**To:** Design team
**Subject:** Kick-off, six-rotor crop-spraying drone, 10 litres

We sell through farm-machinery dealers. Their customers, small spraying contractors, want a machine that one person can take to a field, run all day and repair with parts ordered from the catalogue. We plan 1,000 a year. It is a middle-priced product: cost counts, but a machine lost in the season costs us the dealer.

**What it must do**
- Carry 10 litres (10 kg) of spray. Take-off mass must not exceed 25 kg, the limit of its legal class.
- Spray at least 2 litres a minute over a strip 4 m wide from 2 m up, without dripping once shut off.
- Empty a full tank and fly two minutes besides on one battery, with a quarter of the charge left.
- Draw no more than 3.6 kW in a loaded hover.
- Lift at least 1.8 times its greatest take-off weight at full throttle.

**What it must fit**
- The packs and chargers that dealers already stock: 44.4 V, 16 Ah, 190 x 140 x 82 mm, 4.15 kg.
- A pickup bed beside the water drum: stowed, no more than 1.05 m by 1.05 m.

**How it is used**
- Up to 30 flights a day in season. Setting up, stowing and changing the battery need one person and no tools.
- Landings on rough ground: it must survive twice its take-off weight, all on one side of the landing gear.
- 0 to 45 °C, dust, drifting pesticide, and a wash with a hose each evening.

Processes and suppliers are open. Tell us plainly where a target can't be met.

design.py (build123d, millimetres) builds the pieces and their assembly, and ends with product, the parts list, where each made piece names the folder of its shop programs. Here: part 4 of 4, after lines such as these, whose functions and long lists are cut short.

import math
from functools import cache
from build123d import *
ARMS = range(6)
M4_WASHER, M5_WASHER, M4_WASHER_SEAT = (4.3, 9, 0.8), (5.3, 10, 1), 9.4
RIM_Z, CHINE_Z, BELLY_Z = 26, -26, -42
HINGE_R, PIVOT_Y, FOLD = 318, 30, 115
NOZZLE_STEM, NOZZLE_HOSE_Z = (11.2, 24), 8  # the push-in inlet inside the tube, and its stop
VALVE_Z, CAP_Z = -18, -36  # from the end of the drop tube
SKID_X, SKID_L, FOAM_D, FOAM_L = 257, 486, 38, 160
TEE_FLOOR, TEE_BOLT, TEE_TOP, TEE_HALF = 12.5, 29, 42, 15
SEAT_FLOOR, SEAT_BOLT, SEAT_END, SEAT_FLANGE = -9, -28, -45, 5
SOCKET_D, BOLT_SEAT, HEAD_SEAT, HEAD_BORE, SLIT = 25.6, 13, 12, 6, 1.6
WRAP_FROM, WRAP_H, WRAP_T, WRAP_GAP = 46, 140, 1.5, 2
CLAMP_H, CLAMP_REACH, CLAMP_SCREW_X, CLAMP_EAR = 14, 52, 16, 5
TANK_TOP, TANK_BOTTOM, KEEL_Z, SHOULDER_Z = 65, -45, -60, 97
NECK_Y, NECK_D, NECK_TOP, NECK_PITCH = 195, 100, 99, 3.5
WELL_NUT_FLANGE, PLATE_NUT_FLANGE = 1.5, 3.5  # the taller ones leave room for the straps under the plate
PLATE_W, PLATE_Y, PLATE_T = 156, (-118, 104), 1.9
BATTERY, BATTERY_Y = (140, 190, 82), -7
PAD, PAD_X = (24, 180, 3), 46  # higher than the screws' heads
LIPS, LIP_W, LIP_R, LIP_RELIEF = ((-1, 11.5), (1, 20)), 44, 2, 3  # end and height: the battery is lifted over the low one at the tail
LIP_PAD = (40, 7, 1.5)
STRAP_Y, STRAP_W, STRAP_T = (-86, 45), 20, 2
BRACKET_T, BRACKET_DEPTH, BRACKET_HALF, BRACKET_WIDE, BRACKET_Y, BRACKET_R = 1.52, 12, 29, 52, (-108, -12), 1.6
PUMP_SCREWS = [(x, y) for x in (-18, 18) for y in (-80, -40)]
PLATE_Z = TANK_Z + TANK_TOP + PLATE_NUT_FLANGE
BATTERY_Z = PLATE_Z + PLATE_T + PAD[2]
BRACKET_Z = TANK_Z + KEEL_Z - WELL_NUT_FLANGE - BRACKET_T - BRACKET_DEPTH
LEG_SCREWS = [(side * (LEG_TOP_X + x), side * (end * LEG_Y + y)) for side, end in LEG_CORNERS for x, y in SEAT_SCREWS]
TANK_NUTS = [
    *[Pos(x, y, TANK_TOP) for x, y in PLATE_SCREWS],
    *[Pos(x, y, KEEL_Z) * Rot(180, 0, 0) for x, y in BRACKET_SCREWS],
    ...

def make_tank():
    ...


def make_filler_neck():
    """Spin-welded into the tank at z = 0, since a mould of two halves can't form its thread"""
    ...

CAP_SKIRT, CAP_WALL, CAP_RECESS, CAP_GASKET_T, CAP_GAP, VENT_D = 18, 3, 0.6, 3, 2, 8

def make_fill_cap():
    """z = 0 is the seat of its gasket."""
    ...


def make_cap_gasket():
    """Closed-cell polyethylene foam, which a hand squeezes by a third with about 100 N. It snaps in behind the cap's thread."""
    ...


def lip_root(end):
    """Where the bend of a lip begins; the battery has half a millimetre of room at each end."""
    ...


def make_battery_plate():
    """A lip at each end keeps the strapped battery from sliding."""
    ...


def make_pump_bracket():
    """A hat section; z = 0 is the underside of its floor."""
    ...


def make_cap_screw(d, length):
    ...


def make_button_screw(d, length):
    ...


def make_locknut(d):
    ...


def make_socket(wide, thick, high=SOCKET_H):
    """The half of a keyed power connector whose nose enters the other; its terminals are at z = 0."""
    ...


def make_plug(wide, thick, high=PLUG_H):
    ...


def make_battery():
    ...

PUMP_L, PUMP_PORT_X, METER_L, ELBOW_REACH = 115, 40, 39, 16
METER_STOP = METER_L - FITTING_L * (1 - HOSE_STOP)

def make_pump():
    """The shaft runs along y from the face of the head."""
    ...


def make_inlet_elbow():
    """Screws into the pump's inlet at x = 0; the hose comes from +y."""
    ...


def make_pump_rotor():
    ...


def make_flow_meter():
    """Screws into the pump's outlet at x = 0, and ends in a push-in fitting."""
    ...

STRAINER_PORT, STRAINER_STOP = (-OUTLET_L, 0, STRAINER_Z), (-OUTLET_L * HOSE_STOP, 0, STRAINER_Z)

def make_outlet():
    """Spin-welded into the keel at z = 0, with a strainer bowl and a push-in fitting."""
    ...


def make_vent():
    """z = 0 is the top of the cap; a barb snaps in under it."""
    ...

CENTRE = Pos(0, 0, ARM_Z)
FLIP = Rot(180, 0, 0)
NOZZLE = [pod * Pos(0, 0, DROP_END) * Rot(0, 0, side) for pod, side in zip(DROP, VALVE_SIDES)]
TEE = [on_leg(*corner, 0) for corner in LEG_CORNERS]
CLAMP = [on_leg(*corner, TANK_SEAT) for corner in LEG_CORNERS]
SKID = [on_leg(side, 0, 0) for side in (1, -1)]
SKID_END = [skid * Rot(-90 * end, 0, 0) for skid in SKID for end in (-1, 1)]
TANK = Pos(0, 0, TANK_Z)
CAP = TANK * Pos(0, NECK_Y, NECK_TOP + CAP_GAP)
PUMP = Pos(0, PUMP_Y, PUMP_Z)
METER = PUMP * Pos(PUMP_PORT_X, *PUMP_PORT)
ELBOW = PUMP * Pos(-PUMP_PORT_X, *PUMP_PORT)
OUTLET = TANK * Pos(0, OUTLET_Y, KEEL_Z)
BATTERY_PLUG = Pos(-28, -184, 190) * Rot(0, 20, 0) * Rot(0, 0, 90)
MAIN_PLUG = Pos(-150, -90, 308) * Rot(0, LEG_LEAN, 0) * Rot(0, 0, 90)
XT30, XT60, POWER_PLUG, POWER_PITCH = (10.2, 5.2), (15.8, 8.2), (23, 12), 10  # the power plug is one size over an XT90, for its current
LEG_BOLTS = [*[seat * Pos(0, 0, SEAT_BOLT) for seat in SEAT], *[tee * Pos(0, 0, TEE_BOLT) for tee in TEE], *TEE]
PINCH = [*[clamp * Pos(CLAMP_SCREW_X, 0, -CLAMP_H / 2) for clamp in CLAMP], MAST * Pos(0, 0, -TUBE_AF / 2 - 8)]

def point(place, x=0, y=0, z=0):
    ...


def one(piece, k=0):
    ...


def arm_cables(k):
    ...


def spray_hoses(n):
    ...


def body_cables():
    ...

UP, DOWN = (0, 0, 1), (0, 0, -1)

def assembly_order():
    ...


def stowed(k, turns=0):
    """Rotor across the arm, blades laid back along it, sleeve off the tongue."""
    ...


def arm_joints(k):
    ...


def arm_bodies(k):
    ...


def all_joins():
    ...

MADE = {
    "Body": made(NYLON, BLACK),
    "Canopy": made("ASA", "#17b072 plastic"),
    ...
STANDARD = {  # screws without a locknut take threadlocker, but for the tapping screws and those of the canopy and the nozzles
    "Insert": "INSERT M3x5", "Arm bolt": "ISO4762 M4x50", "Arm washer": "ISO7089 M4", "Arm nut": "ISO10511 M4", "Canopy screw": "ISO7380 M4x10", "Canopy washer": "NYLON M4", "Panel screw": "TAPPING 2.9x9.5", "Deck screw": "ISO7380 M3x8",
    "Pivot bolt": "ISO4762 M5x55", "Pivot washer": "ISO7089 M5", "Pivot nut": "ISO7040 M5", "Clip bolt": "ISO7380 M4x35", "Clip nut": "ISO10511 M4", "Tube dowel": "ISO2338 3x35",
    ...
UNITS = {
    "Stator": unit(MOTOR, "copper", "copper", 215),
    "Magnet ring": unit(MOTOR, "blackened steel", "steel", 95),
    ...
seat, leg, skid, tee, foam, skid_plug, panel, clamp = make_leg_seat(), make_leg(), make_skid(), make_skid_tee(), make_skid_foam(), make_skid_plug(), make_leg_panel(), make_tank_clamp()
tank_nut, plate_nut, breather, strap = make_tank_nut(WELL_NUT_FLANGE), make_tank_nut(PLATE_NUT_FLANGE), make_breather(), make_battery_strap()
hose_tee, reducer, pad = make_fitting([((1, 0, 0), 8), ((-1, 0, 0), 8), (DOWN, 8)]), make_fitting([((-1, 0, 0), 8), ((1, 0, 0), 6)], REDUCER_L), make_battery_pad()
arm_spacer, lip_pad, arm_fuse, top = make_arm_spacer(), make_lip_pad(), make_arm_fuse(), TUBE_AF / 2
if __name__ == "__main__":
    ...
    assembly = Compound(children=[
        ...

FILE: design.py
        *[CENTRE * Pos(x, y, BELLY_Z - SEAT_FLANGE - M4_WASHER[2]) * FLIP * make_cap_screw(4, 12) for x, y in LEG_SCREWS],  # Seat screw
        *[place * Pos(0, 0, TEE_FLOOR) * leg for place in TEE],  # Leg
        *[place * tee for place in TEE],  # Skid tee
        *[place * Pos(0, -SKID_L / 2, 0) * Rot(-90, 0, 0) * skid for place in SKID],  # Skid
        *[place * Pos(0, 0, SKID_L / 2 + 2 - FOAM_L) * foam for place in SKID_END],  # Skid foam
        *[place * Pos(0, 0, SKID_L / 2) * skid_plug for place in SKID_END],  # Skid plug
        *[place * Rot(0, 90, 0) * Pos(0, 0, HEAD_SEAT) * make_cap_screw(3, 30) for place in LEG_BOLTS],  # Leg bolt
        *[place * Rot(0, -90, 0) * Pos(0, 0, BOLT_SEAT) * make_locknut(3) for place in LEG_BOLTS],  # Leg nut
        *[place * Pos(0, 0, WRAP_FROM) * panel for place in SKID],  # Leg panel
        *[place * clamp for place in CLAMP],  # Tank clamp
        *[place * Rot(-90, 0, 0) * Pos(0, 0, CLAMP_EAR) * make_cap_screw(3, 16) for place in PINCH],  # Pinch screw
        *[place * Rot(90, 0, 0) * Pos(0, 0, CLAMP_EAR) * make_locknut(3) for place in PINCH],  # Pinch nut
        *[place * Pos(-CLAMP_REACH, 0, -4) * FLIP * make_cap_screw(4, 12) for place in CLAMP],  # Clamp screw
        TANK * make_tank(),  # Tank-1
        *[TANK * place * plate_nut for place in TANK_NUTS[:4]],  # Plate nut
        *[TANK * place * tank_nut for place in TANK_NUTS[4:]],  # Tank nut
        *[TANK * place * Pos(0, 0, PLATE_NUT_FLANGE + PLATE_T if n < 4 else WELL_NUT_FLANGE + BRACKET_T) * make_button_screw(4, 10) for n, place in enumerate(TANK_NUTS[:8])],  # Tank screw
        TANK * Pos(0, NECK_Y, TANK_TOP) * make_filler_neck(),  # Filler neck-1
        CAP * make_fill_cap(),  # Fill cap-1
        CAP * Pos(0, 0, -CAP_GASKET_T) * make_cap_gasket(),  # Cap gasket-1
        CAP * Pos(0, 0, CAP_WALL) * make_vent(),  # Vent-1
        OUTLET * make_outlet(),  # Outlet-1
        Pos(0, 0, BRACKET_Z) * make_pump_bracket(),  # Pump bracket-1
        *[Pos(x, y, BRACKET_Z + BRACKET_T) * make_button_screw(4, 8) for x, y in PUMP_SCREWS],  # Pump screw
        PUMP * make_pump(),  # Pump-1
        PUMP * make_pump_rotor(),  # Pump rotor-1
        ELBOW * make_inlet_elbow(),  # Inlet elbow-1
        METER * make_flow_meter(),  # Flow meter-1
        Pos(0, 0, PLATE_Z) * make_battery_plate(),  # Battery plate-1
        *[Pos(x, BATTERY_Y, PLATE_Z + PLATE_T) * pad for x in (-PAD_X, PAD_X)],  # Battery pad
        *[Pos(0, lip_root(end) + end * LIP_R, PLATE_Z + high - LIP_PAD[1] / 2) * Rot(90 * end, 0, 0) * lip_pad for end, high in LIPS],  # Lip pad
        Pos(0, BATTERY_Y, BATTERY_Z) * make_battery(),  # Battery-1
        *[Pos(0, y, PLATE_Z) * strap for y in STRAP_Y],  # Battery strap
        BATTERY_PLUG * Pos(0, 0, 30) * FLIP * make_socket(*POWER_PLUG, 24),  # Battery plug-1
        MAIN_PLUG * Pos(0, 0, -6) * Rot(0, 0, 180) * make_plug(*POWER_PLUG, 30),  # Main plug-1
    ])

    spin = [1 if k % 2 else -1 for k in ARMS]
    product = {
        "name": "Six-rotor crop spraying drone, 10 litres",
        "yearly": 1000,
        "pieces": {
            **{name: {"folder": name.lower().replace(" ", "_"), **entry} for name, entry in MADE.items()},
            **{name: {"bought": size, **({"material": "stainless steel 304", "finish": "stainless steel"} if size.startswith(("ISO", "TAPPING")) else {})} for name, size in STANDARD.items()},
            **UNITS,
        },
        # Tees, reducers, connectors and the two power plugs hang on their hoses and leads, and count to the body that these are tied to
        "bodies": {"frame": ["Body-1"], **{name: copies for k in ARMS for name, copies in arm_bodies(k).items()}, "pump rotor": ["Pump rotor-1"], "cap": ["Fill cap-1", "Cap gasket-1", "Vent-1"]},
        "joins": all_joins(),
        "joints": [
            *[joint for k in ARMS for joint in arm_joints(k)],
            {"name": "pump", "type": "hinge", "on": "frame", "moves": "pump rotor", "at": point(PUMP, 0, 50), "axis": [0, 1, 0]},
            {"name": "fill cap", "type": "screw", "on": "frame", "moves": "cap", "at": point(CAP), "axis": UP, "pitch": NECK_PITCH, "range": [0, 1800], "comes_out": True},
        ],
        "stops": [{"joint": f"fold {k + 1}", "at": at, "between": [one("Hinge knuckle", k), one("Hinge root", k)]} for k in ARMS for at in (0, FOLD)],
        # 180 rpm/V gives 0.053 N m/A: 30 A for good, 57 A at the peak. At 25 kg a rotor lifts 41 N at 3900 rpm with 1.2 N m, and twice that at 5600 with 2.4.
        # The hub's screws lie off the axis and the end screw carries no torque, so right-hand threads serve both ways round.
        "drives": [
            *[{"joint": f"rotor {k + 1}", "by": [one("Stator", k), one("Magnet ring", k)], "rated": 1.6, "peak": 3, "speed": 36000} for k in ARMS],
            {"joint": "pump", "by": ["Pump-1", "Pump rotor-1"], "rated": 0.15, "peak": 0.3, "speed": 18000},
        ],
        "tools": [{"on": "Tank-1", "at": point(TANK, 0, 40, 10), "payload_kg": 10}],
        "balances": True,
        # 44.4 V: battery, 16 Ah, 400 A; 80 A in a loaded hover, 140 A in a climb, 288 A while all six motors peak. Its anti-spark plug, 150 A and 300 A for 10 s,
        # is the isolator, and hangs unplugged. An 8 AWG silicone pair leads to the board, through a Hall sensor by which the autopilot ends any draw over 140 A after 3 s.
        # 44.4 V to each rotor: XT60 on the board, sleeved 12 AWG pair inside the arm, 80 A controller; 13 A in hover, 48 A at the peak.
        # A 60 A fuse on the board guards each of these pairs.
        # Three 12 AWG phase leads and a 60 A plug join controller and stator: 23 A in hover, 57 A at the peak.
        # 44.4 V to the pump, 1.5 A, and to the regulator, 0.5 A: a fused XT30 each.
        # The pump's own controller takes PWM from the autopilot by a lead of its own, two more poles of the pump's connector, and stops when there is no signal.
        # 5 V: regulator, 3 A, to the autopilot, which feeds receiver, antenna, status light, current sensor and flow meter and sends each controller its signal.
        # The status light's button goes to the autopilot, which holds the motors off from power-up until 15 s after it is pressed.
        # Each navigation light hangs on its controller. There is no brake, encoder, guard or stop button: the radio disarms the motors.
        "cables": [*[lead for k in ARMS for lead in arm_cables(k)], *[hose for n in range(4) for hose in spray_hoses(n)], *body_cables()],
        "order": assembly_order(),
        "show": [
            {"move": {**{f"rotor {k + 1}": 360 * spin[k] for k in ARMS}, "pump": 360}, "seconds": 0.8},
            {"move": {**{f"rotor {k + 1}": stowed(k, 5 * spin[k])[f"rotor {k + 1}"] for k in ARMS}, "pump": 2160}, "seconds": 2.6, "steady": True},
            {"move": {name: value for k in ARMS for name, value in stowed(k, 5 * spin[k]).items()}, "seconds": 1.2},
            {"move": {f"fold {k + 1}": FOLD for k in ARMS}, "seconds": 1.8},
        ],
        "spec": {
            "grams": 15800,  # dry: frame 5.92 kg, drives 4.5, battery 4.15, spray circuit 0.8, avionics 0.4
            "volts": 44.4,
            "watts": 3600,
            # Hoses lead from each of these passages to the next
            "flows": [
                {"of": "water", "bar": 0.02, "in": point(TANK, 0, NECK_Y, NECK_TOP - 8), "out": point(OUTLET, *STRAINER_STOP), "bore": 8},
                {"of": "water", "bar": 4, "in": point(ELBOW, -ELBOW_REACH, 15), "out": point(METER, METER_STOP), "bore": 5},
                {"of": "water", "bar": 4, "in": point(NOZZLE[0], 0, 0, NOZZLE_HOSE_Z), "out": point(NOZZLE[0], 0, 0, CAP_Z - 23), "bore": 1},
            ],
        },
    }
